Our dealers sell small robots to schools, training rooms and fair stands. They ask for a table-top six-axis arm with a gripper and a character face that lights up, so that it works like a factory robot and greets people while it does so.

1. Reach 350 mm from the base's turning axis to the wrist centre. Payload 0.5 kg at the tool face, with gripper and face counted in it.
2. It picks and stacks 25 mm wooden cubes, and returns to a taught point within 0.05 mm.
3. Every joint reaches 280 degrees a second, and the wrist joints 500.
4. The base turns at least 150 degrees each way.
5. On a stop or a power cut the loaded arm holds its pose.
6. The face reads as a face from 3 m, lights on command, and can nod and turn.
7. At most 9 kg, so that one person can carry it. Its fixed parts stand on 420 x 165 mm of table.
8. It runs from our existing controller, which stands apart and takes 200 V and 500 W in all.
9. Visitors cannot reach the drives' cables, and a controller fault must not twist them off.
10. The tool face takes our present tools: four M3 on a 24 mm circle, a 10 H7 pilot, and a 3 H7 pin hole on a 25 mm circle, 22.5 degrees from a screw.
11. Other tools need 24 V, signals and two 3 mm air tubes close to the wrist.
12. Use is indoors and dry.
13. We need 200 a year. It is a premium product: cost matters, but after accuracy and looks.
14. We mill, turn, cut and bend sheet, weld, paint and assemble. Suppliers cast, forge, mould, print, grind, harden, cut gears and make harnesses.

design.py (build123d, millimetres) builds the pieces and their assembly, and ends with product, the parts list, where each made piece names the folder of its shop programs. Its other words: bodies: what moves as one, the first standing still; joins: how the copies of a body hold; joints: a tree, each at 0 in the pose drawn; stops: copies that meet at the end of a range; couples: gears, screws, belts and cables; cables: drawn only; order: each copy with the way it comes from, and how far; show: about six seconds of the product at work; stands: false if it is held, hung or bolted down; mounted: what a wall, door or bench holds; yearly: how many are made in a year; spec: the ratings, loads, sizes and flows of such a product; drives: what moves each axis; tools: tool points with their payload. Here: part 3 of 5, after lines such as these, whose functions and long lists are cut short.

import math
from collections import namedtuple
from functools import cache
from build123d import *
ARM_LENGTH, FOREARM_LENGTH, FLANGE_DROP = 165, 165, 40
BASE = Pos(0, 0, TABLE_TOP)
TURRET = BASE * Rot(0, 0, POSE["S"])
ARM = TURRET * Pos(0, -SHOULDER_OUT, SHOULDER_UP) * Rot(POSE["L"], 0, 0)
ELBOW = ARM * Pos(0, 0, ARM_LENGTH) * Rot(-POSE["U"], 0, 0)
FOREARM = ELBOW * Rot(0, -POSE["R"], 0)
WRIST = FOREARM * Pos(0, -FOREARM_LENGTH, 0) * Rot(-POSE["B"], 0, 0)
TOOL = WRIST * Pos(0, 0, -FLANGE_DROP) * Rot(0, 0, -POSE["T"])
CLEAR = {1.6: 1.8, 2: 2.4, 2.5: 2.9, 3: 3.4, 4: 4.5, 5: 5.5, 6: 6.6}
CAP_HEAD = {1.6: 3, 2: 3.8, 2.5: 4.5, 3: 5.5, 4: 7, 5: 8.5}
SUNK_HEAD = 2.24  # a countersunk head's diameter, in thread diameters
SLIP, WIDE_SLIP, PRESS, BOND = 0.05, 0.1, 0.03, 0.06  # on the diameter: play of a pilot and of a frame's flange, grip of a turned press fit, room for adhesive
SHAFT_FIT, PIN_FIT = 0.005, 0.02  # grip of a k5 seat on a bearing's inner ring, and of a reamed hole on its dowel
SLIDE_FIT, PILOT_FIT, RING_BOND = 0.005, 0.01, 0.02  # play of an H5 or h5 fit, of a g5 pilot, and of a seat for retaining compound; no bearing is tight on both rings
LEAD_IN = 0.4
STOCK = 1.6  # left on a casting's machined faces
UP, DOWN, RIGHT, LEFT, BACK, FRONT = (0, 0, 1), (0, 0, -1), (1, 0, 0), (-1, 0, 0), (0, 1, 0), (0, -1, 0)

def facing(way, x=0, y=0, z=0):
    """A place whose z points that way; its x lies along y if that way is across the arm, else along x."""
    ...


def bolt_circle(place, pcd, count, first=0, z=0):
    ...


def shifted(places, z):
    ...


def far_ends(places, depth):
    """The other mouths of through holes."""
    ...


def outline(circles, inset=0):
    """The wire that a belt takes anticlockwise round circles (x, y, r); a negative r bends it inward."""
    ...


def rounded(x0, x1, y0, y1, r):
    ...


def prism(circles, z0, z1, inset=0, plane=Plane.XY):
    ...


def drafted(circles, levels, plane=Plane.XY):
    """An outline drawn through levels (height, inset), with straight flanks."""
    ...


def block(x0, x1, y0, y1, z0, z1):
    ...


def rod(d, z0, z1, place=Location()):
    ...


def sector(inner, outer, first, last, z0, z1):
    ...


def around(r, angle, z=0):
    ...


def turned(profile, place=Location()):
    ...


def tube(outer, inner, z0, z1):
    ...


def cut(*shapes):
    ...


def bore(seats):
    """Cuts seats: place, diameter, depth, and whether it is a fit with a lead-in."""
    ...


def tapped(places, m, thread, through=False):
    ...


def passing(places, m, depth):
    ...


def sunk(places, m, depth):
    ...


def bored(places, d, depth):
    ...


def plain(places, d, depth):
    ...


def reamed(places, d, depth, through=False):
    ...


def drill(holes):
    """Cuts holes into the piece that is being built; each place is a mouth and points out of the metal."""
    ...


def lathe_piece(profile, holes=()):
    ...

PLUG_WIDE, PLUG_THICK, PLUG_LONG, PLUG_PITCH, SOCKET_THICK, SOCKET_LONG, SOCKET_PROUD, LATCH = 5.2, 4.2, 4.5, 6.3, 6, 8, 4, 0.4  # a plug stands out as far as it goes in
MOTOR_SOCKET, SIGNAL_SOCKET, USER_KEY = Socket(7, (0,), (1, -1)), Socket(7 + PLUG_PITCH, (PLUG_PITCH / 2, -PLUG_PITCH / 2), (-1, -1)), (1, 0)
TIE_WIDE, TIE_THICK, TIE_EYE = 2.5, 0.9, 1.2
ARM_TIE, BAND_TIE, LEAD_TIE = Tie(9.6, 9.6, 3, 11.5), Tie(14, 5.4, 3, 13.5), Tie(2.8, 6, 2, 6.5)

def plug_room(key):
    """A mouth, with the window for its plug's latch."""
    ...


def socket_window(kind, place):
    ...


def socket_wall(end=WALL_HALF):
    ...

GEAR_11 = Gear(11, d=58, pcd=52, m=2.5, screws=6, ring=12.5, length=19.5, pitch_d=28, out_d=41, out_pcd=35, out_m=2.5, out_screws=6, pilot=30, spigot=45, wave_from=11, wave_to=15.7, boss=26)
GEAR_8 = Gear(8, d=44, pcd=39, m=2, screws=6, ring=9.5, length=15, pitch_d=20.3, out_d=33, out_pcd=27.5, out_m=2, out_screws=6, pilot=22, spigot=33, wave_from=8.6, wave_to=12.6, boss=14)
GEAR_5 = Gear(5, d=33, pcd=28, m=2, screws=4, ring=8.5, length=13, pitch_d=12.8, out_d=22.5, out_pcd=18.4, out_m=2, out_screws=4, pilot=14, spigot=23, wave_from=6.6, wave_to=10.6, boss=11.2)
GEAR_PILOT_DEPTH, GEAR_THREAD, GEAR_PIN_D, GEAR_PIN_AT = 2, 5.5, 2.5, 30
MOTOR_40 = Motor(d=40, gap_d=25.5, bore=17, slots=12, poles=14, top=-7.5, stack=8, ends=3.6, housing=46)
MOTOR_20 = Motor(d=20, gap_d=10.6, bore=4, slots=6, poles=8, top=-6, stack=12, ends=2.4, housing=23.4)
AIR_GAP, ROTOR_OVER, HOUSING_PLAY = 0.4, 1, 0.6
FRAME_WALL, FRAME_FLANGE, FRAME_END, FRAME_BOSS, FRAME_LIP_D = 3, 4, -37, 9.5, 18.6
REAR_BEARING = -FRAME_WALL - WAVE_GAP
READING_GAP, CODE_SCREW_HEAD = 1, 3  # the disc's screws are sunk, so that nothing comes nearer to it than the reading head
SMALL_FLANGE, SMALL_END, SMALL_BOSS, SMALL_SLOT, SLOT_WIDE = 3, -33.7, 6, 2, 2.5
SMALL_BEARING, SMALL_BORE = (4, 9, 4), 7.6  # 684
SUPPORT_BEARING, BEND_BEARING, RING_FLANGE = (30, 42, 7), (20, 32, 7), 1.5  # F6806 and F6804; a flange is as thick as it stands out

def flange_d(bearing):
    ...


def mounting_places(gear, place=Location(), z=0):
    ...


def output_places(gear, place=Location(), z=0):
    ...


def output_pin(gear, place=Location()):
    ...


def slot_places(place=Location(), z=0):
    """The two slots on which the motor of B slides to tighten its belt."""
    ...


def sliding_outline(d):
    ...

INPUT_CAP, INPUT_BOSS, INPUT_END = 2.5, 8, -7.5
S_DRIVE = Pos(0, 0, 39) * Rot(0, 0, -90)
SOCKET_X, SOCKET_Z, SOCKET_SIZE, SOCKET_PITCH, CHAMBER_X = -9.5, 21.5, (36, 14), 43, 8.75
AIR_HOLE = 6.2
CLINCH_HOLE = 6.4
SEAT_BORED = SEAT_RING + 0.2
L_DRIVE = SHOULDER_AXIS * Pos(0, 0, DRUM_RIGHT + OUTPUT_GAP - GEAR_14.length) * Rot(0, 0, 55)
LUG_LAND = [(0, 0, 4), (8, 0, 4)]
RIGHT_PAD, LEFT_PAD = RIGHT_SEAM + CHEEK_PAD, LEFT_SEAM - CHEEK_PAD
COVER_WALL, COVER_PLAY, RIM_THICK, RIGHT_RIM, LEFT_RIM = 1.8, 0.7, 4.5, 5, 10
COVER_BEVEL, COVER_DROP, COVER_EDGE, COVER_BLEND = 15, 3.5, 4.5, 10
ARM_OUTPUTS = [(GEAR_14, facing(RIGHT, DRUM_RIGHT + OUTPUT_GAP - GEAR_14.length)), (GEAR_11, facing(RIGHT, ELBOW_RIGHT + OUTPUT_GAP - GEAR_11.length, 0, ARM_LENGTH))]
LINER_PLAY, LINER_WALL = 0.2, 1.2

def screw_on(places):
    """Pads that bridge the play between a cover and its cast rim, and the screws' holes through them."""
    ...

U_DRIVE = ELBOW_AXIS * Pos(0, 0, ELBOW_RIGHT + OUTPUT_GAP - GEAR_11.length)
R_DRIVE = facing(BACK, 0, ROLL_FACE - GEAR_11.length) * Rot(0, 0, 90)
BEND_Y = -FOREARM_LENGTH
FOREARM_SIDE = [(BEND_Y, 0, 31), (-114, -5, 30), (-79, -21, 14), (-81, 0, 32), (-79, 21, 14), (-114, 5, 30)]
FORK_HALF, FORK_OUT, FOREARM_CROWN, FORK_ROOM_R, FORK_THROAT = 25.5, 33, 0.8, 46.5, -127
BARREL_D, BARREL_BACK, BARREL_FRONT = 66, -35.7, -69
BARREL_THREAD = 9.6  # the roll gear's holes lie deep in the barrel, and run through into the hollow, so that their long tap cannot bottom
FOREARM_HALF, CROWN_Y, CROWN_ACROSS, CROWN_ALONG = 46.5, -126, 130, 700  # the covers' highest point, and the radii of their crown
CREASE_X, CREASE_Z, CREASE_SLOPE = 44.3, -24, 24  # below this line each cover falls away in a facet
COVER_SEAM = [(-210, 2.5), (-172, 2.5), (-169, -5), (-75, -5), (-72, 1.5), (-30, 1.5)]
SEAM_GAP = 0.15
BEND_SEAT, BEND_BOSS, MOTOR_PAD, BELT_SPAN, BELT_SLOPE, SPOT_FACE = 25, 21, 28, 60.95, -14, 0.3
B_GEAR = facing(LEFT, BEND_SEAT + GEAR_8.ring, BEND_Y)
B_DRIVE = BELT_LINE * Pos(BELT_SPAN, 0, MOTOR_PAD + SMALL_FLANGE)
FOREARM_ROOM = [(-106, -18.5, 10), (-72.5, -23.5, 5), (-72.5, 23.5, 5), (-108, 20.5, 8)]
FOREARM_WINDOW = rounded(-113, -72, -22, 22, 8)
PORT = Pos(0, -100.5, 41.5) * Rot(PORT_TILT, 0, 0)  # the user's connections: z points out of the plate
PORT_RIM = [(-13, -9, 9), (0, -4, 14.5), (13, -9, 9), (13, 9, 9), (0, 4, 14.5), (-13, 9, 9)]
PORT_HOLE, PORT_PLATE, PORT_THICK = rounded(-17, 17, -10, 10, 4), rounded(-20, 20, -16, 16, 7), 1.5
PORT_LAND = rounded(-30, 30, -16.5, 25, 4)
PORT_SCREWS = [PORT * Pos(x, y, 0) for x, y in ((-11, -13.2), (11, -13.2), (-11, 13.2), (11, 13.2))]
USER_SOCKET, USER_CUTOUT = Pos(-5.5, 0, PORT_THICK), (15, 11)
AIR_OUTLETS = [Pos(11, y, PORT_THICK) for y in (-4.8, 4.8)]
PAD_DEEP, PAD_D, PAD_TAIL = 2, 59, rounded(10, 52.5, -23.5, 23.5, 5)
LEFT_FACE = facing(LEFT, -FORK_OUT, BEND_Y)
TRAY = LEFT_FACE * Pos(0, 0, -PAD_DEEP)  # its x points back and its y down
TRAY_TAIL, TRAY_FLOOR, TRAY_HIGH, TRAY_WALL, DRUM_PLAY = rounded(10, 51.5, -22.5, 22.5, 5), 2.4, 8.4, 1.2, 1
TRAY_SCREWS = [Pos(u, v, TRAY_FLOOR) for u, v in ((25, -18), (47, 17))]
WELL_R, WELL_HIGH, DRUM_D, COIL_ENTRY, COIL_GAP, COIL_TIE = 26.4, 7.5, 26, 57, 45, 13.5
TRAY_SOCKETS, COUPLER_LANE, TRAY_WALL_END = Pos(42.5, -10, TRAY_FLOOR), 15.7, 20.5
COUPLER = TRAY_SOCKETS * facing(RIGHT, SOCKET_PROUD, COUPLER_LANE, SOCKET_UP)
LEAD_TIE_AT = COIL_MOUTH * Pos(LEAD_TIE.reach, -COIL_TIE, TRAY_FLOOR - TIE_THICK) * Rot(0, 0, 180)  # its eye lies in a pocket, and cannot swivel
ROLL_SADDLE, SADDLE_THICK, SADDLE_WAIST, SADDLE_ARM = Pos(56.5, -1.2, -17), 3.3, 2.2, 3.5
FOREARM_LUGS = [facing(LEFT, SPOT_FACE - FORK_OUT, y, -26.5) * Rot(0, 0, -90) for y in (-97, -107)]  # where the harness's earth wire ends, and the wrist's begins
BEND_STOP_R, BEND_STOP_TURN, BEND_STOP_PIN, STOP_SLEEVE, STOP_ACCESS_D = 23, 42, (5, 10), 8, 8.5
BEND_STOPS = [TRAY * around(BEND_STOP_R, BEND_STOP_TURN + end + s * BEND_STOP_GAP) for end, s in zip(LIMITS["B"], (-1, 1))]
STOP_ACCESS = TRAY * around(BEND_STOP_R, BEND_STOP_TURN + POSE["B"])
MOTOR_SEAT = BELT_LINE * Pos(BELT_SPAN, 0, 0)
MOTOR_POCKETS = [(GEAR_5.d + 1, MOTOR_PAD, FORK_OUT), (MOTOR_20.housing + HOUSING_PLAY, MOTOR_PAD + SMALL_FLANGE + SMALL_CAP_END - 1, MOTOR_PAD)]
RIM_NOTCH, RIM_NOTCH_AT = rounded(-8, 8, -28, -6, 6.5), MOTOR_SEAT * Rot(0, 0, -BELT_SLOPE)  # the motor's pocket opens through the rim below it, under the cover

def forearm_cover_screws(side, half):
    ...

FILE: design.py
@cache
def forearm_skin():
    inset = COVER_WALL + COVER_PLAY
    with BuildPart() as skin:
        add(drafted(FOREARM_SIDE, [(-FORK_HALF, 0), (0, -FOREARM_CROWN), (FORK_HALF, 0)], Plane.YZ))
        add([drafted(FOREARM_SIDE, [(s * FORK_HALF, inset), (s * FORK_OUT, inset + 0.25)], Plane.YZ) for s in (1, -1)])
        add(rod(BARREL_D, BARREL_FRONT, BARREL_BACK, facing(BACK)))
        add((drafted(PORT_RIM, [(-26, 0), (0, 0)]).moved(PORT)) & block(-FORK_HALF, FORK_HALF, -140, -60, 20, 70))
    return skin.part


def fork_gap():
    """The wrist swings in here."""
    axis = facing(RIGHT, 0, BEND_Y)
    gap = rod(2 * FORK_ROOM_R, -FORK_HALF, FORK_HALF, axis) + block(-FORK_HALF, FORK_HALF, -215, FORK_THROAT, -FORK_ROOM_R, FORK_ROOM_R)
    return gap - turned([(0, BEND_BOSS), (GEAR_8.d + 2, BEND_BOSS), (GEAR_8.d + 7, FORK_HALF), (0, FORK_HALF)], axis)  # the boss under the gear


@cache
def forearm_room():
    floor = R_DRIVE.position.Y - FRAME_FLANGE
    ring, mouth = MOTOR_40.housing + HOUSING_PLAY - 2 * STOCK, GEAR_11.d - 2 * STOCK
    with BuildPart() as room:
        add(prism(FOREARM_ROOM, -24, 24, plane=Plane.YZ) & prism(FOREARM_SIDE, -24, 24, COVER_WALL + COVER_PLAY + 3, Plane.YZ))
        add(prism(FOREARM_ROOM, -18, 18, plane=Plane.YZ))
        cut(rod(2 * FORK_ROOM_R + 7, -30, 30, facing(RIGHT, 0, BEND_Y)))
        add(turned([(0, floor - 12), (ring, floor - 12), (ring, floor + STOCK), (mouth, floor + STOCK), (mouth, BARREL_BACK + 15), (0, BARREL_BACK + 15)], facing(BACK)))
        add(prism(FOREARM_WINDOW, -FORK_OUT - 12, -20, plane=Plane.YZ))
        add(prism(PORT_HOLE, -22, 12).moved(PORT))
    return room.part

def forearm_seats():
    depth = BARREL_BACK - R_DRIVE.position.Y + FRAME_FLANGE
    right = facing(RIGHT, FORK_OUT, BEND_Y)
    return [(facing(BACK, 0, BARREL_BACK), GEAR_11.d, depth, True), (facing(BACK, 0, BARREL_BACK - depth), MOTOR_40.housing + HOUSING_PLAY, SEAT_BORED, False),
            (right, GEAR_8.d + PILOT_FIT, FORK_OUT - BEND_SEAT, True), (right * Pos(0, 0, BEND_SEAT - FORK_OUT), GEAR_8.out_d + 1, BEND_SEAT - BEND_BOSS + 0.2, False),
            (LEFT_FACE, PAD_D, PAD_DEEP, False), (TRAY, BEND_BEARING[1] + RING_BOND, FORK_OUT - FORK_HALF, True)]


def forearm_holes():
    rim, cheek = [p for side in (1, -1) for half in (1, -1) for p in forearm_cover_screws(side, half)], FORK_OUT - FORK_HALF - PAD_DEEP
    front, back, tie = (TRAY * Pos(p.position.X, p.position.Y) for p in (*TRAY_SCREWS, LEAD_TIE_AT))
    return (tapped(mounting_places(GEAR_11, R_DRIVE, -FRAME_FLANGE), 2.5, BARREL_THREAD, True) + tapped(shifted(bend_gear_screws(), -INPUT_CAP - GEAR_8.ring), 2, BEND_SEAT - BEND_BOSS, True)
            + tapped(slot_places(B_DRIVE, -SMALL_FLANGE), 2, 5) + tapped([*PORT_SCREWS, back], 2, 4.5) + tapped(shifted(rim, -COVER_WALL - COVER_PLAY), 2, 4.5)
            + tapped([front, tie], 2, cheek, True) + tapped(FOREARM_LUGS, 3, 5.5) + reamed(BEND_STOPS, BEND_STOP_PIN[0] - PIN_FIT, cheek, True) + plain([STOP_ACCESS], STOP_ACCESS_D, cheek))


def bend_gear_screws():
    return [p * Rot(180, 0, 0) for p in mounting_places(GEAR_8, B_GEAR * Rot(0, 0, -BELT_SLOPE), -INPUT_CAP)]


def make_forearm():
    with BuildPart() as forearm:
        add(forearm_skin())
        cut(fork_gap(), forearm_room(), prism(PORT_LAND, 0, 6).moved(PORT))
        bore(forearm_seats())
        cut(prism(PAD_TAIL, 0, PAD_DEEP).moved(TRAY), *(prism(LUG_LAND, 0, SPOT_FACE).moved(p) for p in FOREARM_LUGS))
        cut(*(prism(sliding_outline(d), z0, z1).moved(MOTOR_SEAT) for d, z0, z1 in MOTOR_POCKETS))
        cut(prism(RIM_NOTCH, MOTOR_PAD, FORK_OUT).moved(RIM_NOTCH_AT))
        drill(forearm_holes())
    return forearm.part


def make_lead_tray():
    """The bearing's flange centres it, and it keeps that bearing and the stop's dowels in."""
    outer, saddle = WELL_R + TRAY_WALL, ROLL_SADDLE.position
    with BuildPart() as tray:
        add([rod(2 * outer, 0, TRAY_FLOOR), prism(TRAY_TAIL, 0, TRAY_FLOOR), sector(WELL_R, outer, COIL_ENTRY, COIL_ENTRY + 360 - COIL_GAP, 0, WELL_HIGH)])
        add(block(WELL_R, outer, 4 - COIL_TIE, 0, 0, WELL_HIGH).moved(Rot(0, 0, COIL_ENTRY)))
        add(socket_wall(TRAY_WALL_END).moved(TRAY_SOCKETS) - socket_window(MOTOR_SOCKET, COUPLER))
        add([block(x, 0, -SADDLE_ARM, SADDLE_ARM, z, TRAY_FLOOR - saddle.Z).moved(ROLL_SADDLE) for x, z in ((-SADDLE_THICK, -3), (-8, -saddle.Z))])
        fillet(tray.edges().filter_by(Axis.Y).sort_by_distance((saddle.X, saddle.Y, TRAY_FLOOR))[0], SADDLE_THICK)
        cut(*(block(-SADDLE_THICK, 0, s * SADDLE_WAIST, s * SADDLE_ARM, -1.5, 1.5).moved(ROLL_SADDLE) for s in (1, -1)))
        cut(rod(DRUM_D + DRUM_PLAY, 0, TRAY_FLOOR), rod(flange_d(BEND_BEARING) + 0.6, 0, RING_FLANGE + 0.1))
        cut(prism(rounded(-2.8, LEAD_TIE.reach + 2.8, -2.8, 2.8, 1), 0, TRAY_HIGH).moved(LEAD_TIE_AT))
        drill(sunk(TRAY_SCREWS, 2, TRAY_FLOOR) + passing([LEAD_TIE_AT], 2, TRAY_FLOOR - TIE_THICK))
    return tray.part


def forearm_cover_body(wall):
    across, reach = CROWN_ACROSS - wall, 90
    with BuildPart() as body:
        with BuildSketch(Plane.XY):
            with BuildLine():
                ends = [(across - reach**2 / (2 * CROWN_ALONG), CROWN_Y + s * reach) for s in (-1, 1)]
                ThreePointArc(ends[0], (across, CROWN_Y), ends[1])
                Polyline(ends[1], (0, ends[1][1]), (0, ends[0][1]), ends[0])
            make_face()
        crown = revolve(axis=Axis.Y, revolution_arc=90, mode=Mode.PRIVATE)
        add(prism(FOREARM_SIDE, FORK_HALF - wall, 60, wall, Plane.YZ) & crown.moved(Pos(FOREARM_HALF - CROWN_ACROSS, 0, 0) * Rot(0, -45, 0)))
        fillet(body.faces().sort_by(Axis.X)[-1].edges(), COVER_EDGE - wall)
        add(rod(2 * (CROWN_ALONG - wall), -80, 80, Pos(CREASE_X, CROWN_Y, CREASE_Z) * Rot(0, CREASE_SLOPE, 0) * Pos(-CROWN_ALONG, 0, 0) * Rot(0, 0, 180)), mode=Mode.INTERSECT)
    return body.part


@cache
def forearm_shell():
    return forearm_cover_body(0) - forearm_cover_body(COVER_WALL) - rod(BARREL_D + 0.8, BARREL_FRONT - 0.4, 0, facing(BACK))


@cache
def forearm_cover(half):
    """The upper (1) or lower (-1) half of the right cover; the two meet in a stepped seam."""
    line = [(y, z + half * SEAM_GAP / 2) for y, z in COVER_SEAM]
    with BuildPart() as cover:
        add(forearm_shell())
        with BuildSketch(Plane.YZ) as side:
            Polygon(*(line + [(line[-1][0], half * 50), (line[0][0], half * 50)])[::half], align=None)
            fillet([v for v in side.vertices() if line[0][0] < v.X < line[-1][0]], 2.5)
        extrude(amount=60, mode=Mode.INTERSECT)
        screw_on(forearm_cover_screws(1, half))
    return cover.part


def make_upper_right_cover():
    return forearm_cover(1)


def make_lower_right_cover():
    return forearm_cover(-1)


def make_upper_left_cover():
    return mirror(forearm_cover(1), Plane.YZ)


def make_lower_left_cover():
    return mirror(forearm_cover(-1), Plane.YZ)


def make_port_plate():
    wide, high = USER_CUTOUT
    with BuildPart() as plate:
        add(prism(PORT_PLATE, 0, PORT_THICK))
        cut(block(-wide / 2, wide / 2, -high / 2, high / 2, -PORT_THICK, 0).moved(USER_SOCKET))
        drill(passing([PORT.inverse() * p * Pos(0, 0, PORT_THICK) for p in PORT_SCREWS], 2, PORT_THICK) + plain(AIR_OUTLETS, AIR_HOLE, PORT_THICK))
    return plate.part


# ---------------------------------------------------------------- wrist

WRIST_SIDE = [(-19, -18, 14), (14, -16, 16), (-6, 9, 32.8), (-32.9, 23.7, 4.5)]
WRIST_WALL, WRIST_ROUND, WRIST_LAP, WRIST_GAP = 1.6, 30.3, 2, 1.5  # the shells swing that far from the fork's cast cheeks and throat
# Each side flares from that outline to a round boss at the fork: distance from the middle, and how far it has become round.
WRIST_FLARE = [(16.5, 0), (18.2, 0.03), (19.4, 0.13), (20.2, 0.32), (21, 0.58), (22, 0.8), (23, 0.92), (FORK_HALF - WRIST_GAP, 0.97)]
RIDGE_AXIS, RIDGE_R, RIDGE_HALF, RIDGE_FRONT, RIDGE_LOW = facing(RIGHT, 0, -6, 9.5), 33.8, 10.5, -29.2, 25
BODY_LEFT, BODY_RIGHT, BODY_LONG, BODY_LOW, BODY_TOP, BODY_CORNER = -20, 18.2, 21, -19, 19, 3  # the block under the wrist's covers
BEND_FACE, BEND_GRIP, BEND_PILOT, BEND_PIN_DEEP = BEND_SEAT + GEAR_8.ring - GEAR_8.length, 4, 1.5, 3.5
FLANGE_THICK, FLANGE_D, FLANGE_PCD, FLANGE_PILOT, FLANGE_RECESS = 8, 31.5, 24, 10, 3
T_DRIVE = facing(DOWN, 0, 0, FLANGE_THICK - FLANGE_DROP + GEAR_5.length)
B_OUTPUT = facing(LEFT, BEND_SEAT + GEAR_8.ring)
WRIST_JOURNAL = facing(LEFT, BODY_LEFT)
WRIST_JOURNAL_SCREWS, WRIST_JOURNAL_BORE, WRIST_JOURNAL_END = bolt_circle(Location(), 15, 3, 90), 10, 11.8
DRUM_END_TURN, DRUM_SPOKE, DRUM_BEND, DRUM_WAY = -8, 4, 6.4, 3.2  # where the coil ends on the drum, and the leads' way from there to the bore
LEAD_SHAFT = (facing(UP, -13.5, 0, BODY_TOP), 8, BODY_TOP + 2)
WRIST_LINES = {"signal": (-14.3, -1.5), "T": (-14.3, 0.6), "earth": (-12.8, 1.9)}  # where they stand in that shaft; a tie holds them to the motor's cap
WRIST_TIE_ROOM = [(0, 0, MOTOR_20.housing / 2), (*WRIST_LINES["T"], 1), (*WRIST_LINES["signal"], 1)]
WRIST_STOP, WRIST_LUG = WRIST_JOURNAL * around(BEND_STOP_R, BEND_STOP_TURN), Pos(12.5, 15.2, BODY_TOP) * Rot(0, 0, 180)
BEND_PIN = output_pin(GEAR_8, B_OUTPUT) * Rot(180, 0, 0)
BEND_PIN_LONG, DIAMOND_D, DIAMOND_LAND, DIAMOND_THICK = 6, GEAR_PIN_D - 0.02, 0.6, 1.8  # it is pressed in with its two lands across the radius
CAP_SCREWS = [facing(UP, s * 14, s * -16.5, BODY_TOP) for s in (1, -1)]
CHIN_SCREWS = [facing(DOWN, s * 11, s * 18, BODY_LOW) for s in (1, -1)]
CAP_POST, CHIN_POST, POST_D, POST_WELL = 11, 7, 7.6, 5.4


def wrist_body_seats():
    return [(facing(DOWN, 0, 0, BODY_LOW), GEAR_5.d, SMALL_FLANGE, True), (facing(DOWN, 0, 0, BODY_LOW + SMALL_FLANGE), MOTOR_20.housing + HOUSING_PLAY, BODY_TOP - BODY_LOW - SMALL_FLANGE, False),
            (WRIST_JOURNAL, WRIST_JOURNAL_BORE, 11, False)]


def wrist_body_holes():
    reach = BEND_FACE - BODY_LEFT
    return (tapped(mounting_places(GEAR_5, T_DRIVE, -SMALL_FLANGE), 2, 5.2) + bored(output_places(GEAR_8, B_OUTPUT, reach), 4.5, reach - BEND_GRIP)
            + passing([p * Rot(180, 0, 0) for p in output_places(GEAR_8, B_OUTPUT)], 2, BEND_GRIP) + reamed([BEND_PIN], GEAR_PIN_D - PIN_FIT, BEND_PIN_DEEP)
            + tapped([WRIST_JOURNAL * p for p in WRIST_JOURNAL_SCREWS], 2, 5) + tapped(CAP_SCREWS + CHIN_SCREWS, 2, 5.7) + bored([LEAD_SHAFT[0]], *LEAD_SHAFT[1:])
            + tapped([WRIST_STOP], 3, 6) + tapped([WRIST_LUG], 3, 5.5))


def make_wrist_body():
    """A spigot centres it in the gear's output, and a diamond pin clocks it."""
    pilot = GEAR_8.pilot - PILOT_FIT
    with BuildPart() as body:
        add(prism(rounded(-BODY_LONG, BODY_LONG, BODY_LOW, BODY_TOP, BODY_CORNER), BODY_LEFT, BODY_RIGHT, plane=Plane.YZ))
        add(turned([(0, BODY_RIGHT), (GEAR_8.out_d, BODY_RIGHT), (GEAR_8.out_d, BEND_FACE), (pilot, BEND_FACE), (pilot, BEND_FACE + BEND_PILOT, LEAD_IN), (0, BEND_FACE + BEND_PILOT)], facing(RIGHT)))
        bore(wrist_body_seats())
        drill(wrist_body_holes())
    return body.part


def wrist_section(x, share, wall):
    circles = [(y * (1 - share), z * (1 - share), r + (WRIST_ROUND - r) * share) for y, z, r in WRIST_SIDE]
    return Plane.YZ.offset(x) * outline(circles, wall)


@cache
def wrist_skin(wall):
    """With wall, the room inside, which is open toward the fork."""
    flare = [(x - 0.8 * wall, share) for x, share in WRIST_FLARE]
    with BuildPart() as ridge:
        add(rod(2 * (RIDGE_R - wall), wall - RIDGE_HALF, RIDGE_HALF - wall, RIDGE_AXIS))
        fillet(ridge.edges().filter_by(GeomType.CIRCLE), 1.2)
        add(block(-20, 20, RIDGE_FRONT + wall, 40, RIDGE_LOW + wall, 50), mode=Mode.INTERSECT)
    with BuildPart() as skin:
        add(prism(WRIST_SIDE, -flare[0][0], flare[0][0], wall, Plane.YZ))
        for side in (1, -1):
            add(Solid.make_loft([wrist_section(side * x, share, wall) for x, share in flare]))
            if wall:
                extrude(Face(wrist_section(side * flare[-1][0], flare[-1][1], wall)), 2 * wall, (side, 0, 0))
        add(ridge.part)
    return skin.part


def wrist_cover(half, places, post):
    """The upper (1) or lower (-1) shell, with two posts that stand on the block; a lip on the lower one laps the seam."""
    lap = WRIST_FLARE[0][0] - 2
    with BuildPart() as cover:
        add(wrist_skin(0))
        cut(wrist_skin(WRIST_WALL).cut(*(rod(POST_D, 0, 30, p) for p in places)))
        add(block(-30, 30, -50, 50, half * SEAM_GAP / 2, half * 50), mode=Mode.INTERSECT)
        if half < 0:
            for inset, top in ((WRIST_WALL - 0.3, -0.5), (WRIST_WALL + SEAM_GAP, WRIST_LAP)):
                add((prism(WRIST_SIDE, -lap, lap, inset, Plane.YZ) - prism(WRIST_SIDE, -lap, lap, WRIST_WALL + 1.2, Plane.YZ)) & block(-lap, lap, -50, 50, -3, top))
            cut(rod(FLANGE_D + 1, -40, 0), rod(GEAR_5.d + 0.8, -30, 0))
        drill(passing(shifted(places, post), 2, post) + bored(shifted(places, 30), POST_WELL, 30 - post))
    return cover.part


def make_wrist_cap():
    return wrist_cover(1, CAP_SCREWS, CAP_POST)


def make_wrist_chin():
    return wrist_cover(-1, CHIN_SCREWS, CHIN_POST)


def wrist_journal_profile():
    """It slides in its bearing, which centres it before its screws are drawn tight."""
    outer = BEND_BEARING[0] - PILOT_FIT
    return [(WRIST_JOURNAL_BORE, 0, 0.3), (outer, 0, 0.6), (outer, WRIST_JOURNAL_END, 0.3), (WRIST_JOURNAL_BORE, WRIST_JOURNAL_END, 0.3)]


def wrist_journal_holes():
    return passing(shifted(WRIST_JOURNAL_SCREWS, WRIST_JOURNAL_END), 2, WRIST_JOURNAL_END)


def make_wrist_journal():
    return lathe_piece(wrist_journal_profile(), wrist_journal_holes())


DRUM_SPOKE_AT = Rot(0, 0, DRUM_END_TURN + math.degrees(math.atan2(DRUM_BEND, DRUM_SPOKE)))  # its x runs out along the straight part of the leads' way


def make_wrist_liner():
    """Its head is the coil's drum. It covers the journal's screws, and a curved slot leads the coil's end into the flared bore and holds it."""
    outer, end, base = WRIST_JOURNAL_BORE - LINER_PLAY, WRIST_JOURNAL_END, BODY_LEFT - TRAY.position.X
    bore, floor, top = outer - 2 * LINER_WALL, base + TRAY_FLOOR - 0.2, base + TRAY_HIGH
    with BuildPart() as drum:
        add(turned([(bore, -2.3, 0.3), (outer, -2.3), (outer, end), (BEND_BEARING[0] - 1, end), (BEND_BEARING[0] - 1, floor), (DRUM_D, floor), (DRUM_D, top, LEAD_IN),
                    (bore + 1.6, top), (bore + 1.6, floor), (bore, floor - 1)]))
        cut(*(rod(CAP_HEAD[2] + 0.6, end, end + 2.3, p) for p in WRIST_JOURNAL_SCREWS))
        bend = sector(DRUM_BEND - DRUM_WAY / 2, DRUM_BEND + DRUM_WAY / 2, -60, 90, floor, top).moved(Pos(DRUM_SPOKE, -DRUM_BEND))
        cut(*(way.moved(DRUM_SPOKE_AT) for way in (prism([(0, 0, bore / 2), (DRUM_SPOKE + 0.5, 0, DRUM_WAY / 2 + 0.2)], floor, top), bend)))
    return drum.part


# The tool face: a 10 H7 pilot, four M3 on a 24 circle and a 3 H7 pin hole; like ISO 9409-1, but below its smallest size
TOOL_SCREWS = bolt_circle(facing(DOWN), FLANGE_PCD, 4, 45)
TOOL_PIN_PCD = 25  # it leaves the same wall toward the rim as toward the two screws beside it
TOOL_PIN = facing(DOWN) * Rot(0, 0, 22.5) * Pos(TOOL_PIN_PCD / 2, 0, 0)
FLANGE_SCREWS = output_places(GEAR_5, facing(DOWN, 0, 0, FLANGE_THICK + GEAR_5.length), FLANGE_THICK)
FLANGE_GRIP = 4
# T stops where a sleeved dowel in the flange's back meets the raised head of one of the gear's screws: 67 N on 3.8 x 1. It passes 0.3 over the other three
FLANGE_STOP_R, FLANGE_STOP_TURN, FLANGE_STOP_PIN, FLANGE_STOP_REACH, FLANGE_STOP_SLEEVE, STOP_RISE = 13.5, 247.5, (2, 6), 2.2, 4, 1.5
FLANGE_STOP = far_ends([facing(DOWN) * around(FLANGE_STOP_R, FLANGE_STOP_TURN)], FLANGE_THICK)[0]


def tool_flange_profile():
    return [(0, FLANGE_RECESS), (FLANGE_PILOT, FLANGE_RECESS), (FLANGE_PILOT, 0, LEAD_IN), (FLANGE_D, 0, LEAD_IN), (FLANGE_D, FLANGE_THICK, LEAD_IN), (GEAR_5.pilot - SLIP, FLANGE_THICK),
            (GEAR_5.pilot - SLIP, FLANGE_THICK + 1.5, 0.3), (0, FLANGE_THICK + 1.5)]


def tool_flange_holes():
    return (bored(FLANGE_SCREWS, 4.3, FLANGE_THICK - FLANGE_GRIP) + passing(FLANGE_SCREWS, 2, FLANGE_THICK) + tapped(TOOL_SCREWS, 3, FLANGE_THICK, True)
            + reamed([TOOL_PIN], 3, FLANGE_THICK, True) + reamed([FLANGE_STOP], FLANGE_STOP_PIN[0] - PIN_FIT, FLANGE_STOP_PIN[1] - FLANGE_STOP_REACH))


def make_tool_flange():
    return lathe_piece(tool_flange_profile(), tool_flange_holes())


def make_flange_stop_spacer():
    """It raises one of the gear's screws into the way of the flange's dowel."""
    return lathe_piece(tube(CAP_HEAD[2], CLEAR[2], 0, STOP_RISE))


# ---------------------------------------------------------------- gripper (z = 0 is the tool face)

ADAPTER_HALF, ADAPTER_DEEP, ADAPTER_LOW, ADAPTER_GRIP, ADAPTER_PILOT = 18, 12.5, -14, 4.5, 2
ADAPTER_SLITS, SLIT_DEPTH = ((-5.5, 2), (-8.5, -3)), 0.6
GRIPPER_HALF, GRIPPER_DEEP, GRIPPER_TOP, GRIPPER_SEAM, GUIDE_TOP, GUIDE_LOW, GRIPPER_CORNER = 13, 9, -8, -58, -73, -87, 2
GRIPPER_SCREWS = [facing(BACK, s * 4, ADAPTER_DEEP, -11) for s in (1, -1)]
NECK_SCREWS = [facing(FRONT, s * 15, -ADAPTER_DEEP, -7) for s in (1, -1)]
GRIPPER_SOCKET, DIAL_AT, LAMPS_AT = facing(RIGHT, GRIPPER_HALF, 0, -28.5), -39.5, -47
DIAL_TICKS, CASE_PLUG, GUIDE_SLOT_AT = (-38.5, -42.8), facing(FRONT, 4.5, -GRIPPER_DEEP, -47), -77.4
END_SCREWS = [facing(RIGHT, GRIPPER_HALF, y, -81) for y in (-2.5, 2.5)]
SENSOR_AT, SENSOR_THICK = -68, 3.5
SENSORS = [facing(RIGHT, GRIPPER_HALF, -4.7, SENSOR_AT), facing(RIGHT, GRIPPER_HALF, 4.7, SENSOR_AT) * Rot(0, 0, 180)]
SENSOR_SCREWS = [Pos(-1, s * 2.2, SENSOR_THICK) for s in (1, -1)]
JAW_X, JAW_HALF, JAW_LOW, JAW_SHOE, JAW_STROKE = (7, 10.5), 6, -95, 9, (-0.5, 2.5)  # 3 a jaw: the block is gripped 0.5 before the end
FINGER_X, FINGER_HALF, FINGER_TOP, FINGER_KNUCKLE, FINGER_TIP = (1, 17), 7, -87.4, -103, -122
FINGER_PAD = [(FINGER_HALF, FINGER_KNUCKLE + 1), (10, -106), (10, -111), (4.5, FINGER_TIP)]  # half widths: it spreads over the block, and tapers to the tip
FINGER_SCREW = facing(RIGHT, FINGER_X[1], 0, -91)
BLOCK_SIZE = 25
GLOVE_AT, GLOVE_TOP, GLOVE_THICK = 1, -96, 2
GLOVE_FINGERS = [((-4.2, -9), (-7.6, -16), 3), ((-3.2, -12), (-3.4, -24), 3.2), ((0.2, -12), (1.2, -24.6), 3.2), ((3.4, -12), (5.4, -23.4), 3)]
SIDES = [Location(), Rot(0, 0, 180)]


def adapter_holes():
    mouths = shifted(TOOL_SCREWS, -ADAPTER_LOW)
    return (bored(mouths, 6, -ADAPTER_LOW - ADAPTER_GRIP) + passing(mouths, 3, -ADAPTER_LOW) + reamed([TOOL_PIN * Rot(180, 0, 0)], 3 - PIN_FIT, 4)
            + passing(GRIPPER_SCREWS, 2.5, ADAPTER_DEEP - GRIPPER_DEEP) + tapped(NECK_SCREWS, 3, 6))


ADAPTER_OUTLINE = rounded(-ADAPTER_HALF, ADAPTER_HALF, -ADAPTER_DEEP, ADAPTER_DEEP, 1)
ADAPTER_POCKET = rounded(-GRIPPER_HALF - 0.05, GRIPPER_HALF + 0.05, -GRIPPER_DEEP - 0.05, GRIPPER_DEEP, GRIPPER_CORNER)


def make_tool_adapter():
    with BuildPart() as adapter:
        add(prism(ADAPTER_OUTLINE, ADAPTER_LOW, 0))
        add(turned([(0, 0), (FLANGE_PILOT - SLIP, 0), (FLANGE_PILOT - SLIP, ADAPTER_PILOT, LEAD_IN), (0, ADAPTER_PILOT)]))
        cut(prism(ADAPTER_POCKET, ADAPTER_LOW, GRIPPER_TOP))
        cut(*(prism([(-20, z, 0.5), (end, z, 0.5)], ADAPTER_HALF - SLIT_DEPTH, ADAPTER_HALF, plane=Plane.YZ) for z, end in ADAPTER_SLITS))
        drill(adapter_holes())
    return adapter.part


def make_gripper_case():
    plan = rounded(-GRIPPER_HALF, GRIPPER_HALF, -GRIPPER_DEEP, GRIPPER_DEEP, GRIPPER_CORNER)
    with BuildPart() as case:
        add(prism(plan, GUIDE_TOP, GRIPPER_TOP))
        cut(prism(plan, GRIPPER_SEAM - 0.2, GRIPPER_SEAM + 0.2, -1) - prism(plan, GRIPPER_SEAM - 1, GRIPPER_SEAM + 1, 0.3))
        add([rod(8, 0, 5, GRIPPER_SOCKET), turned([(0, 0), (8, 0), (8, 1.4, 0.4), (6, 1.4), (5.4, 1), (0, 1)], facing(RIGHT, GRIPPER_HALF, 0, DIAL_AT))])  # M8 socket, four pins; force dial
        cut(turned(tube(5.4, 4.2, -0.6, 0), CASE_PLUG))
        add([rod(1.6, 0, 0.7, facing(RIGHT, GRIPPER_HALF, y, LAMPS_AT)) for y in (-3, 3)])
        drill(bored(shifted(GRIPPER_SCREWS, GRIPPER_DEEP - ADAPTER_DEEP), 2.5, 6) + bored([s * p * Pos(0, 0, -SENSOR_THICK) for s in SENSORS for p in SENSOR_SCREWS], 1.6, 4))
    return case.part


def make_gripper_panel():
    with BuildPart() as panel:
        add(prism(rounded(-6.8, 6.8, -51.5, -34.5, 1.5), GRIPPER_HALF, GRIPPER_HALF + 0.3, plane=Plane.YZ))
        cut(rod(8.2, 0, 1, facing(RIGHT, GRIPPER_HALF, 0, DIAL_AT)), *(rod(1.7, 0, 1, facing(RIGHT, GRIPPER_HALF, y, LAMPS_AT)) for y in (-3, 3)))
        cut(*(block(GRIPPER_HALF + 0.15, GRIPPER_HALF + 1, -6.2, 0, z - 0.2, z + 0.2) for z in DIAL_TICKS))
    return panel.part


def make_gripper_guide():
    with BuildPart() as guide:
        add(block(-GRIPPER_HALF, GRIPPER_HALF, -GRIPPER_DEEP, GRIPPER_DEEP, GUIDE_LOW, GUIDE_TOP))
        cut(block(-14, 14, -3, 3, GUIDE_LOW, GUIDE_LOW + 3), block(-JAW_SHOE - JAW_STROKE[1], JAW_SHOE + JAW_STROKE[1], -4.5, 4.5, GUIDE_LOW + 1.5, GUIDE_LOW + 3))
        for way in (FRONT, BACK):
            y = way[1] * GRIPPER_DEEP
            cut(*(block(x - 0.9, x + 0.9, y, y * 0.85, GUIDE_LOW, -80.5) + block(x - 1.7, x + 1.7, y, y * 0.85, -80.5, -79.5) for x in (-9, -3.5, 2, 7.5)))
            drill(bored([facing(way, x, y, -76) for x in (-10, -4, 5.5, 9.5)], 2.2, 2))
        cut(prism([(y, GUIDE_SLOT_AT, 0.8) for y in (-4.7, 4.7)], GRIPPER_HALF - 1, GRIPPER_HALF, plane=Plane.YZ))
        drill(bored(END_SCREWS, 2, 6))
    return guide.part


def make_jaw():
    with BuildPart() as jaw:
        add([block(-JAW_STROKE[0], JAW_X[1], -2.95, 2.95, GUIDE_LOW - 0.2, GUIDE_LOW + 1.45), block(-JAW_STROKE[0], JAW_SHOE, 0.05, 2.95, GUIDE_LOW, GUIDE_LOW + 2)])
        add(block(-JAW_SHOE, JAW_SHOE, 0.05, 4.45, GUIDE_LOW + 1.55, GUIDE_LOW + 2.95))  # the two racks slide past each other
        add(block(*JAW_X, -JAW_HALF, JAW_HALF, JAW_LOW, GUIDE_LOW - 0.2))
        drill(plain([FINGER_SCREW * Pos(0, 0, JAW_X[1] - FINGER_X[1])], 3, JAW_X[1] - JAW_X[0]))
    return jaw.part


def make_finger():
    with BuildPart() as finger:
        with BuildSketch(Plane.YZ.offset(BLOCK_SIZE / 2)):
            Polygon(*FINGER_PAD[::-1], *[(-y, z) for y, z in FINGER_PAD], align=None)
        extrude(amount=FINGER_X[1] - BLOCK_SIZE / 2)
        chamfer(finger.edges().group_by(Axis.Z)[0].sort_by(Axis.X)[-1], 1)
        add(block(*FINGER_X, -FINGER_HALF, FINGER_HALF, FINGER_KNUCKLE, FINGER_TOP))
        cut(block(JAW_X[0] - 0.3, JAW_X[1], -10, 10, JAW_LOW - 0.3, 0))
        drill(passing([FINGER_SCREW], 3, FINGER_X[1] - JAW_X[1]))
    return finger.part


def make_glove():
    """It lies flat: y points up the finger, z out of it."""
    with BuildPart() as glove:
        with BuildSketch():
            add(Face(outline(rounded(-4.5, 4.5, -4, 0, 1.5))))
            add(Face(outline([(-2, -13, 3), (2.4, -13, 3), (1.6, -5.5, 3), (-1.6, -5.5, 3)])))
            for root, tip, wide in GLOVE_FINGERS:
                add(Face(outline([(*root, wide / 2), (*tip, wide / 2)])))
        extrude(amount=GLOVE_THICK)
        cut(*(prism([(x, -6, 0.3), (1.3 * x, -10, 0.3)], GLOVE_THICK - 0.4, GLOVE_THICK) for x in (-2, 0, 2)))
    return glove.part


def make_sensor():
    with BuildPart() as sensor:
        add(block(-4.3, 4.3, -4.3, 4.3, 0, SENSOR_THICK))
        chamfer(sensor.edges().filter_by(Axis.Z), 0.5)
        drill(passing(SENSOR_SCREWS, 1.6, SENSOR_THICK))
    return sensor.part


def make_block():
    with BuildPart() as cube:
        Box(BLOCK_SIZE, BLOCK_SIZE, BLOCK_SIZE)
        chamfer(cube.edges(), 0.4)
    return cube.part


# ---------------------------------------------------------------- head (x to its left, y up, z out of the face)

HEAD_TURN, HEAD_NOD, HEAD_TILT = 45, 32, 29
HEAD = Pos(27, -111, -23.5) * Rot(0, 0, HEAD_TURN) * Rot(90 + HEAD_NOD, 0, 0) * Rot(0, 0, HEAD_TILT)
HEAD_FRONT = [(-32.5, -22.5, 12), (32.5, -22.5, 12), (0, -5, 45)]
HEAD_DEEP, HEAD_BACK_EDGE, HEAD_WALL, HOOD_EDGE = 62, 12, 2, -1
FACE_THICK, FACE_SUNK, FACE_LEDGE = 2, 0.6, 1
EYE_X, EYE_LONG, EYE_WIDE, LENS_RIM = 21.3, 25, 11.6, 1.5
CREST = (8, -5, -52, 5)  # half width, front, back, height
CROWN_TURN, CROWN_HIGH, VISOR, HOOD_GROOVE = 34, 1.2, 1.5, 37  # the raised middle of the hood, and the groove beside it
EAR_AT, EAR_OUT, EAR_THICK, EAR_LEAN, EAR_SWEEP = (5, -29), 47.5, 3.2, 5, 59
EAR_SIDE = [(0, 0, 9), (1, 29, 10), (3, 49, 4.5)]
EAR_KEY, EAR_KEY_HIGH, EAR_KEY_PLAY = rounded(-3.2, 3.2, -3.2, 3.2, 1), EAR_THICK - 0.4, 0.1  # a square on each mount keeps its ear from turning; the washer covers it
NECK_AT, NECK_D, NECK_LENGTH, NECK_BALL = -43, 22, 19, 29
BOARD_SIZE, BOARD_THICK, BOARD_AT, BOARD_BACK, EYE_LAMP_Y, EYE_PLUG_Y = (58, 18), 1.6, 3, -9, 6.5, -2
BOARD_SCREWS = [facing(DOWN, s * 11, BOARD_AT, BOARD_BACK - BOARD_THICK) for s in (1, -1)]
HEAD_SCREWS = [facing(BACK, s * 6, HEAD_FRONT[0][1] - HEAD_FRONT[0][2] + HEAD_WALL + 1.5, NECK_AT) for s in (1, -1)]
EYE_LEAD = facing(FRONT, -1, HEAD_FRONT[0][1] - HEAD_FRONT[0][2], -17)
OUTER_LEAD_D, TIE_HEAD = 2.4, 4.4
EYE_TIE = EYE_LEAD * Rot(-15, -6, 180) * Pos(0, 0, -HEAD_WALL - 3)  # a tie on the eye board's lead stops at the shell's floor and keeps a pull off the plug
EAR_PLACES = [facing(way, way[0] * EAR_OUT, *EAR_AT) * Rot(0, EAR_LEAN, 0) for way in (RIGHT, LEFT)]
EARS = [p * flip * Rot(0, 0, -90 - EAR_SWEEP) for p, flip in zip(EAR_PLACES, (Location(), Pos(0, 0, EAR_THICK) * Rot(180, 0, 0)))]
NECK_HALF, NECK_GRIP, NECK_LOW, NECK_SHELF, NECK_FACE, NECK_NOSE = 20, 5, -55, -36, -26, (-44, 13)
NECK_PLAN = [(0, *NECK_NOSE), (NECK_HALF - 12, -27, 12), (NECK_HALF - 1, -5, 1), (1 - NECK_HALF, -5, 1), (12 - NECK_HALF, -27, 12)]


def head_skin(wall):
    with BuildPart() as skin:
        add(prism(HEAD_FRONT, wall - HEAD_DEEP, wall, wall))
        fillet(skin.faces().sort_by(Axis.Z)[0].edges(), HEAD_BACK_EDGE - wall)
    return skin.part


def head_cup():
    with BuildPart() as cup:
        add(head_skin(0))
        cut(head_skin(HEAD_WALL), prism(HEAD_FRONT, -FACE_SUNK - FACE_THICK, 0, HEAD_WALL - FACE_LEDGE + 0.2))
    return cup.part


def ear_tab(place):
    """The shell's tongue inside the hood, which takes an ear's screw."""
    x = math.copysign(1, place.position.X)
    return block(x * 36, x * 50, -12, EAR_AT[0] + 5, 1 - HEAD_DEEP, EAR_AT[1] + 6)


def make_head_shell():
    with BuildPart() as shell:
        add(head_cup() & block(-60, 60, -60, HOOD_EDGE - 0.15, -70, 5))
        for place in EAR_PLACES:
            add((ear_tab(place) & head_skin(HEAD_WALL + 0.3)) + (ear_tab(place) & head_skin(1) & block(-60, 60, -20, HOOD_EDGE - 0.15, -70, 0)))
        add(block(-11, 11, HEAD_SCREWS[0].position.Y - 2, HEAD_SCREWS[0].position.Y, 1 - HEAD_DEEP, NECK_AT + 6) & head_skin(1))
        drill(passing(HEAD_SCREWS, 3, HEAD_WALL + 1.5) + plain([EYE_LEAD], 4, HEAD_WALL) + plain(EAR_PLACES, 2.3, 13))
    return shell.part


def make_eye_tie():
    """Drawn tight round the lead; with its head it is wider than the lead's hole."""
    near, half = (OUTER_LEAD_D + TIE_THICK) / 2, TIE_HEAD / 2
    with BuildPart() as strap:
        add([rod(OUTER_LEAD_D + 2 * TIE_THICK, -TIE_WIDE / 2, TIE_WIDE / 2), block(near, near + TIE_HEAD, -half, half, -half, half)])
        cut(rod(OUTER_LEAD_D, -half, half))
    return strap.part

def make_hood():
    (_, centre, r), (half, front, back, high) = HEAD_FRONT[2], CREST
    with BuildPart() as crest:
        add(drafted(rounded(-half, half, -front, -back, 5), [(r - 2, -2), (r + high, 1)], Plane((0, centre, 0), x_dir=RIGHT, z_dir=BACK)))
        fillet(crest.faces().sort_by(Axis.Y)[-1].edges(), 2.8)
    with BuildPart() as hood:
        add(head_cup() & block(-60, 60, HOOD_EDGE + 0.15, 60, -70, 5))
        add(crest.part - head_skin(1))
        add(sector(r - 0.6, r + CROWN_HIGH, 90 - CROWN_TURN, 90 + CROWN_TURN, HEAD_BACK_EDGE - HEAD_DEEP, VISOR).moved(Pos(0, centre)))
        cut(*(rod(2.4, -HEAD_DEEP, 1, Pos(0, centre) * around(r + 0.6, 90 + s * HOOD_GROOVE)) for s in (1, -1)))
        drill(passing(EAR_PLACES, 3, 7))
    return hood.part


def eye(grow, z0, z1, x=0):
    reach = (EYE_LONG - EYE_WIDE) / 2
    return prism([(x, -reach, EYE_WIDE / 2), (x, reach, EYE_WIDE / 2)], z0, z1, -grow)


def make_face_plate():
    back = -FACE_SUNK - FACE_THICK
    with BuildPart() as face:
        add(prism(HEAD_FRONT, back, -FACE_SUNK, HEAD_WALL - FACE_LEDGE + 0.4))
        cut(*(eye(0.2, back, 0, s * EYE_X) for s in (1, -1)))
        add([rod(5.5, BOARD_BACK, back, Pos(p.position.X, p.position.Y)) for p in BOARD_SCREWS])
        drill(bored(shifted(BOARD_SCREWS, -BOARD_THICK), 1.8, 6))
    return face.part


def make_lens():
    with BuildPart() as lens:
        add(eye(0, 0, FACE_THICK + 0.4))
        fillet(lens.faces().sort_by(Axis.Z)[-1].edges(), 0.6)
        add(eye(LENS_RIM, -1.2, 0))
    return lens.part


def make_eye_board():
    with BuildPart() as board:
        with BuildSketch():
            RectangleRounded(*BOARD_SIZE, 2)
            with Locations([(p.position.X, 0) for p in BOARD_SCREWS]):
                Circle(1.2, mode=Mode.SUBTRACT)
        extrude(amount=BOARD_THICK)
    return board.part


def make_ear():
    """It lies flat, with its screw at the origin."""
    with BuildPart() as ear:
        add(prism(EAR_SIDE, 0, EAR_THICK))
        chamfer(ear.faces().filter_by(Axis.Z).edges(), 0.6)
        cut(prism(EAR_KEY, 0, EAR_THICK, -EAR_KEY_PLAY).moved(Rot(0, 0, EAR_SWEEP)))
    return ear.part


def make_ear_mount():
    """A saddle between the hood and an ear, in the coordinates of the right ear's place."""
    with BuildPart() as mount:
        add(rod(23, -5.2, 0))
        cut(head_skin(0).moved(EAR_PLACES[0].inverse()))
        add(prism(EAR_KEY, 0, EAR_KEY_HIGH))
        drill(passing([Pos(0, 0, EAR_KEY_HIGH)], 3, EAR_KEY_HIGH + 6))
    return mount.part


def neck_place():
    """Where the neck meets the head's underside, in the tool's coordinates; z points into the head."""
    return HEAD * facing(BACK, 0, HEAD_FRONT[0][1] - HEAD_FRONT[0][2], NECK_AT)


def make_head_bracket():
    with BuildPart() as bracket:
        with BuildSketch(Plane.YZ):
            with BuildLine():
                Polyline((NECK_FACE, -16), (NECK_FACE, -0.3), (-ADAPTER_DEEP, -0.3), (-ADAPTER_DEEP, -24))
                RadiusArc((-ADAPTER_DEEP, -24), (-36, NECK_LOW), 48)
                Line((-36, NECK_LOW), (-44, NECK_LOW))
                RadiusArc((-44, NECK_LOW), (-56, NECK_LOW + 12), 12)
                Polyline((-56, NECK_LOW + 12), (-56, NECK_SHELF), (-31, NECK_SHELF))
                RadiusArc((-31, NECK_SHELF), (NECK_FACE, -16), -55)
            make_face()
        extrude(amount=NECK_HALF, both=True)
        add(prism(NECK_PLAN, NECK_LOW - 5, 0), mode=Mode.INTERSECT)
        add([prism(rounded(-18, -7.5, -20, -0.3, 4), s * (ADAPTER_HALF + 0.2), s * NECK_HALF, plane=Plane.YZ) for s in (1, -1)])  # lips that locate it on the adapter
        add(rod(NECK_D, -NECK_LENGTH, 0, neck_place()))
        with Locations(neck_place() * Pos(0, 0, -NECK_LENGTH)):
            Sphere(NECK_BALL / 2)
        drill(passing(shifted(NECK_SCREWS, NECK_GRIP), 3, NECK_GRIP) + bored(shifted(NECK_SCREWS, 14), 6.2, 14 - NECK_GRIP)
              + bored([HEAD * p * Pos(0, 0, -HEAD_WALL - 1.5) for p in HEAD_SCREWS], 2.3, 11))
    return bracket.part


# ---------------------------------------------------------------- standard parts and plugs


def with_socket(profile, across, depth):
    top = max(p[1] for p in profile)
    with BuildPart() as screw:
        add(turned(profile))
        with BuildSketch(Plane.XY.offset(top)):
            RegularPolygon(across / 2, 6, major_radius=False)
        extrude(amount=-depth, mode=Mode.SUBTRACT)
    return screw.part


@cache
def cap_screw(m, length):
    return with_socket([(0, -length), (m, -length, 0.12 * m), (m, 0), (CAP_HEAD[m], 0), (CAP_HEAD[m], m, 0.1 * m), (0, m)], 0.8 * m, 0.55 * m)


@cache
def sunk_screw(m, length):
    return with_socket([(0, -length), (m, -length, 0.1 * m), (m, -0.62 * m), (SUNK_HEAD * m, 0), (0, 0)], 0.65 * m, 0.44 * m)


@cache
def button_screw(m, length):
    d, high = {2.5: 4.7, 3: 5.7, 5: 9.5, 6: 10.5}[m], 0.55 * m
    dome = [(d * f, high * h) for f, h in ((1, 0.15), (0.91, 0.4), (0.76, 0.68), (0.58, 0.9), (0.44, 1))]
    return with_socket([(0, -length), (m, -length, 0.12 * m), (m, 0), (d, 0), *dome, (0, high)], 0.6 * m, 0.6 * high)


@cache
def pan_screw(m, length, d, high):
    with BuildPart() as screw:
        add(turned([(0, -length), (m, -length, 0.12 * m), (m, 0), (d, 0), (d, 0.45 * high), (0.85 * d, 0.78 * high), (0.6 * d, high), (0, high)]))
        cut(*(block(-0.27 * d, 0.27 * d, -0.06 * d, 0.06 * d, 0.4 * high, high).moved(Rot(0, 0, a)) for a in (0, 90)))
    return screw.part


def make_code_disc_screw():
    with BuildPart() as screw:
        add(turned([(0, -5), (1.6, -5, 0.2), (1.6, 0.8 - CODE_SCREW_HEAD / 2), (CODE_SCREW_HEAD, 0), (0, 0)]))
        cut(*(block(-0.8, 0.8, -0.15, 0.15, -0.5, 0).moved(Rot(0, 0, a)) for a in (0, 90)))
    return screw.part


@cache
def pull_dowel(d, length):
    """z = 0 is its tapped end."""
    return lathe_piece([(0, -length), (d, -length, 0.5), (d, 0, 0.3), (0.6 * d, 0), (0.6 * d, -d), (0, -d)])


@cache
def dowel(d, length):
    return lathe_piece([(0, 0), (d, 0, 0.3), (d, length, 0.3), (0, length)])


def make_diamond_pin():
    """Its head bears on two lands along y, and gives way along x."""
    half = [(DIAMOND_LAND / 2, -DIAMOND_D / 2), (DIAMOND_THICK / 2, 0), (DIAMOND_LAND / 2, DIAMOND_D / 2)]
    with BuildPart() as pin:
        add(turned([(0, BEND_PIN_DEEP), (DIAMOND_D, BEND_PIN_DEEP), (DIAMOND_D, BEND_PIN_LONG, 0.3), (0, BEND_PIN_LONG)]))
        with BuildSketch():
            Polygon(*half, *[(-x, -y) for x, y in half], align=None)
        extrude(amount=BEND_PIN_LONG, mode=Mode.INTERSECT)
        add(dowel(GEAR_PIN_D, BEND_PIN_DEEP))
    return pin.part


def ball_track(bore, outer, width, play):
    """The inner ring's shoulder, with the groove in which the balls run."""
    shoulder, groove, half = bore + 0.32 * (outer - bore) + play, bore + 0.18 * (outer - bore) + play, 0.22 * width
    return [(shoulder, width / 2 - half), (groove, width / 2), (shoulder, width / 2 + half)]


@cache
def inner_ring(bore, outer, width):
    track = ball_track(bore, outer, width, 0)
    return lathe_piece([(bore, 0, 0.1), (track[0][0], 0), *track, (track[0][0], width), (bore, width, 0.1)])


@cache
def outer_ring(bore, outer, width):
    track, land = ball_track(bore, outer, width, 0.06), outer - 0.3 * (outer - bore)
    return lathe_piece([(track[0][0], 0.3), (land, 0.3), (land, 0), (outer, 0, 0.1), (outer, width, 0.1), (land, width), (land, width - 0.3), (track[0][0], width - 0.3), *track[::-1]])


def make_flanged_ring(bearing):
    with BuildPart() as ring:
        add(outer_ring(*bearing))
        add(turned(tube(flange_d(bearing), bearing[1] - 1, 0, RING_FLANGE)))
    return ring.part


@cache
def set_screw(m, length):
    return with_socket([(0, -length), (m, -length, 0.25 * m), (m, 0, 0.1 * m), (0, 0)], 0.45 * m, 0.4 * m)


def make_clinch_nut():
    return lathe_piece([(5, -0.9), (CLINCH_HOLE, -0.9), (CLINCH_HOLE, 0), (8.7, 0), (8.7, 2), (5, 2)])


def make_air_fitting():
    """A bulkhead union for 3 mm tube, with the release ring of its outer collet; z = 0 is the panel's face."""
    with BuildPart() as fitting:
        add(turned([(3, -9), (6, -9, 0.3), (6, 0), (7, 0), (7, 5.6, 0.4), (4.6, 5.6), (4.6, 6.5), (7, 6.5), (7, 7.5, 0.3), (3, 7.5, 0.3)]))
        with BuildSketch():
            RegularPolygon(4, 6, major_radius=False)
            Circle(1.5, mode=Mode.SUBTRACT)
        extrude(amount=3)
    return fitting.part


def make_air_nut():
    with BuildPart() as nut:
        with BuildSketch():
            RegularPolygon(4, 6, major_radius=False)
            Circle(3, mode=Mode.SUBTRACT)
        extrude(amount=-2)
    return nut.part


def make_main_socket():
    """A rib parts the chamber of the motors' phases from that of the low voltages; 6.7 of air lie between their contacts."""
    wide, high = SOCKET_SIZE
    with BuildPart() as socket:
        add(prism(rounded(-SOCKET_PITCH / 2 - 3, SOCKET_PITCH / 2 + 3, -9, 9, 2), 0, 2))
        add(block(0.15 - wide / 2, wide / 2 - 0.15, 0.15 - high / 2, high / 2 - 0.15, -12, 12))
        cut(block(1.5 - wide / 2, wide / 2 - 1.5, 1.5 - high / 2, high / 2 - 1.5, 3, 12) - block(4, 6, 4.5, 7, 0, 12) - block(-1, 1, -7, 7, 0, 12))  # with a key
        with GridLocations(2 * CHAMBER_X, 0, 2, 1), GridLocations(2.5, 2.5, 5, 4):
            add(rod(0.8, 2, 9))
        drill(passing([Pos(s * SOCKET_PITCH / 2, 0, 2) for s in (1, -1)], 2.5, 2))
    return socket.part


USER_PLUG, USER_PLUG_OUTLET, USER_BACK = (21, 17, 24), 17, facing(DOWN, 0, 0, -7)  # the harness plugs into the socket's back


def make_user_socket():
    wide, high = USER_CUTOUT
    with BuildPart() as socket:
        add(block(-wide / 2 - 1.5, wide / 2 + 1.5, -high / 2 - 1.5, high / 2 + 1.5, 0, 2))
        add(block(-wide / 2, wide / 2, -high / 2, high / 2, -7, 7))
        add([block(-3, 3, -high / 2 - LATCH, high / 2 + LATCH, z, z + 1) for z in (-PORT_THICK - 1, 4)])  # latches for the panel and for the plug
        cut(plug_room(USER_KEY).moved(USER_BACK))
    return socket.part


def make_user_plug():
    (wide, deep, high), (inner_wide, inner_deep) = USER_PLUG, USER_CUTOUT
    with BuildPart() as plug:
        add(block(-wide / 2, wide / 2, -deep / 2, deep / 2, 2, high))
        chamfer(plug.edges().filter_by(Axis.Z) + plug.edges().group_by(Axis.Z)[-1], 1.2)
        cut(block(-inner_wide / 2, inner_wide / 2, -inner_deep / 2, inner_deep / 2, 2, 7), block(-6, -2, -5, 5, high - 1.5, high))
        cut(block(-3.2, 3.2, -inner_deep / 2 - 2, inner_deep / 2 + 2, 4, 6))
        cut(*(block(-6, 6, s * deep / 2, s * (deep / 2 - 0.6), z, z + 1.2) for s in (1, -1) for z in (9, 12, 15)))
        add([rod(8, 0, 2.5, facing(RIGHT, wide / 2, 0, USER_PLUG_OUTLET)), block(wide / 2, wide / 2 + 1.5, -5, 5, 5, 11)])
        drill(bored([facing(FRONT, x, -deep / 2, 20) for x in (-7, 0, 7)], 1.6, 0.5))
    return plug.part


GRIPPER_PLUG = 33


def make_gripper_plug():
    """M8, four pins, with a hollow for the thumb on each side; z = 0 is the gripper's side."""
    with BuildPart() as plug:
        add(turned([(0, 5), (7.5, 5), (7.5, 8), (9.6, 8, 0.6), (9.6, 25), (7.4, 28), (7.4, 29.5), (8.4, 30), (8.4, 31.5), (6.4, GRIPPER_PLUG), (0, GRIPPER_PLUG)]))
        cut(*(prism(rounded(11, 23, -2.6, 2.6, 1.5), s * 3.7, s * 5, plane=Plane((0, 0, 0), x_dir=UP, z_dir=RIGHT)) for s in (1, -1)))
    return plug.part


def make_gripper_plug_nut():
    with BuildPart() as nut:
        add(turned([(8, 1), (10, 1, 0.5), (10, 5), (8, 5)]))
        with PolarLocations(5, 12):
            add(rod(0.8, 1, 5), mode=Mode.SUBTRACT)
        with BuildSketch(Plane.XY.offset(5)):
            RegularPolygon(4.5, 6, major_radius=False)
            Circle(3.75, mode=Mode.SUBTRACT)
        extrude(amount=2)
    return nut.part


# ---------------------------------------------------------------- where the copies stand

LARGE = [BASE * S_DRIVE, TURRET * L_DRIVE]
MEDIUM = [ELBOW * U_DRIVE, FOREARM * R_DRIVE]
HOLLOW = LARGE + MEDIUM
SMALL = [FOREARM * B_DRIVE, WRIST * T_DRIVE]
BEND = FOREARM * B_GEAR * Rot(0, 0, -BELT_SLOPE)
LARGE_OUT = [TURRET * S_DRIVE, ARM * ARM_OUTPUTS[0][1]]
MEDIUM_OUT = [ARM * ARM_OUTPUTS[1][1], ELBOW * R_DRIVE]
FLANGE_OUT = TOOL * facing(DOWN, 0, 0, FLANGE_THICK + GEAR_5.length)
T_GEAR_SCREWS = mounting_places(GEAR_5, SMALL[1], GEAR_5.ring)  # the first stands on a spacer, as the stop of T
GEAR_CAPS = [ARM * place * Pos(0, 0, RIGHT_PAD - place.position.X) for gear, place in ARM_OUTPUTS]
BELT_PLANE = MOTOR_PAD + SMALL_FLANGE + GEAR_5.wave_from
FACE = TOOL * HEAD
CARRIAGES = [TOOL * side for side in SIDES]


def each(places, spots):
    return [p * s for p in places for s in spots]


def windings(motor):
    return [Pos(0, 0, motor.top), facing(DOWN, 0, 0, motor.top - motor.stack)]


def bearing_pair(low, high):
    return [Pos(0, 0, high - SMALL_BEARING[2]), Pos(0, 0, low)]


def but(places, indices):
    return [p for k, p in enumerate(places) if k not in indices]


SMALL_BEARINGS = each(SMALL, bearing_pair(REAR_BEARING, SMALL_BOSS)) + each([BEND], bearing_pair(-INPUT_CAP, INPUT_BOSS))
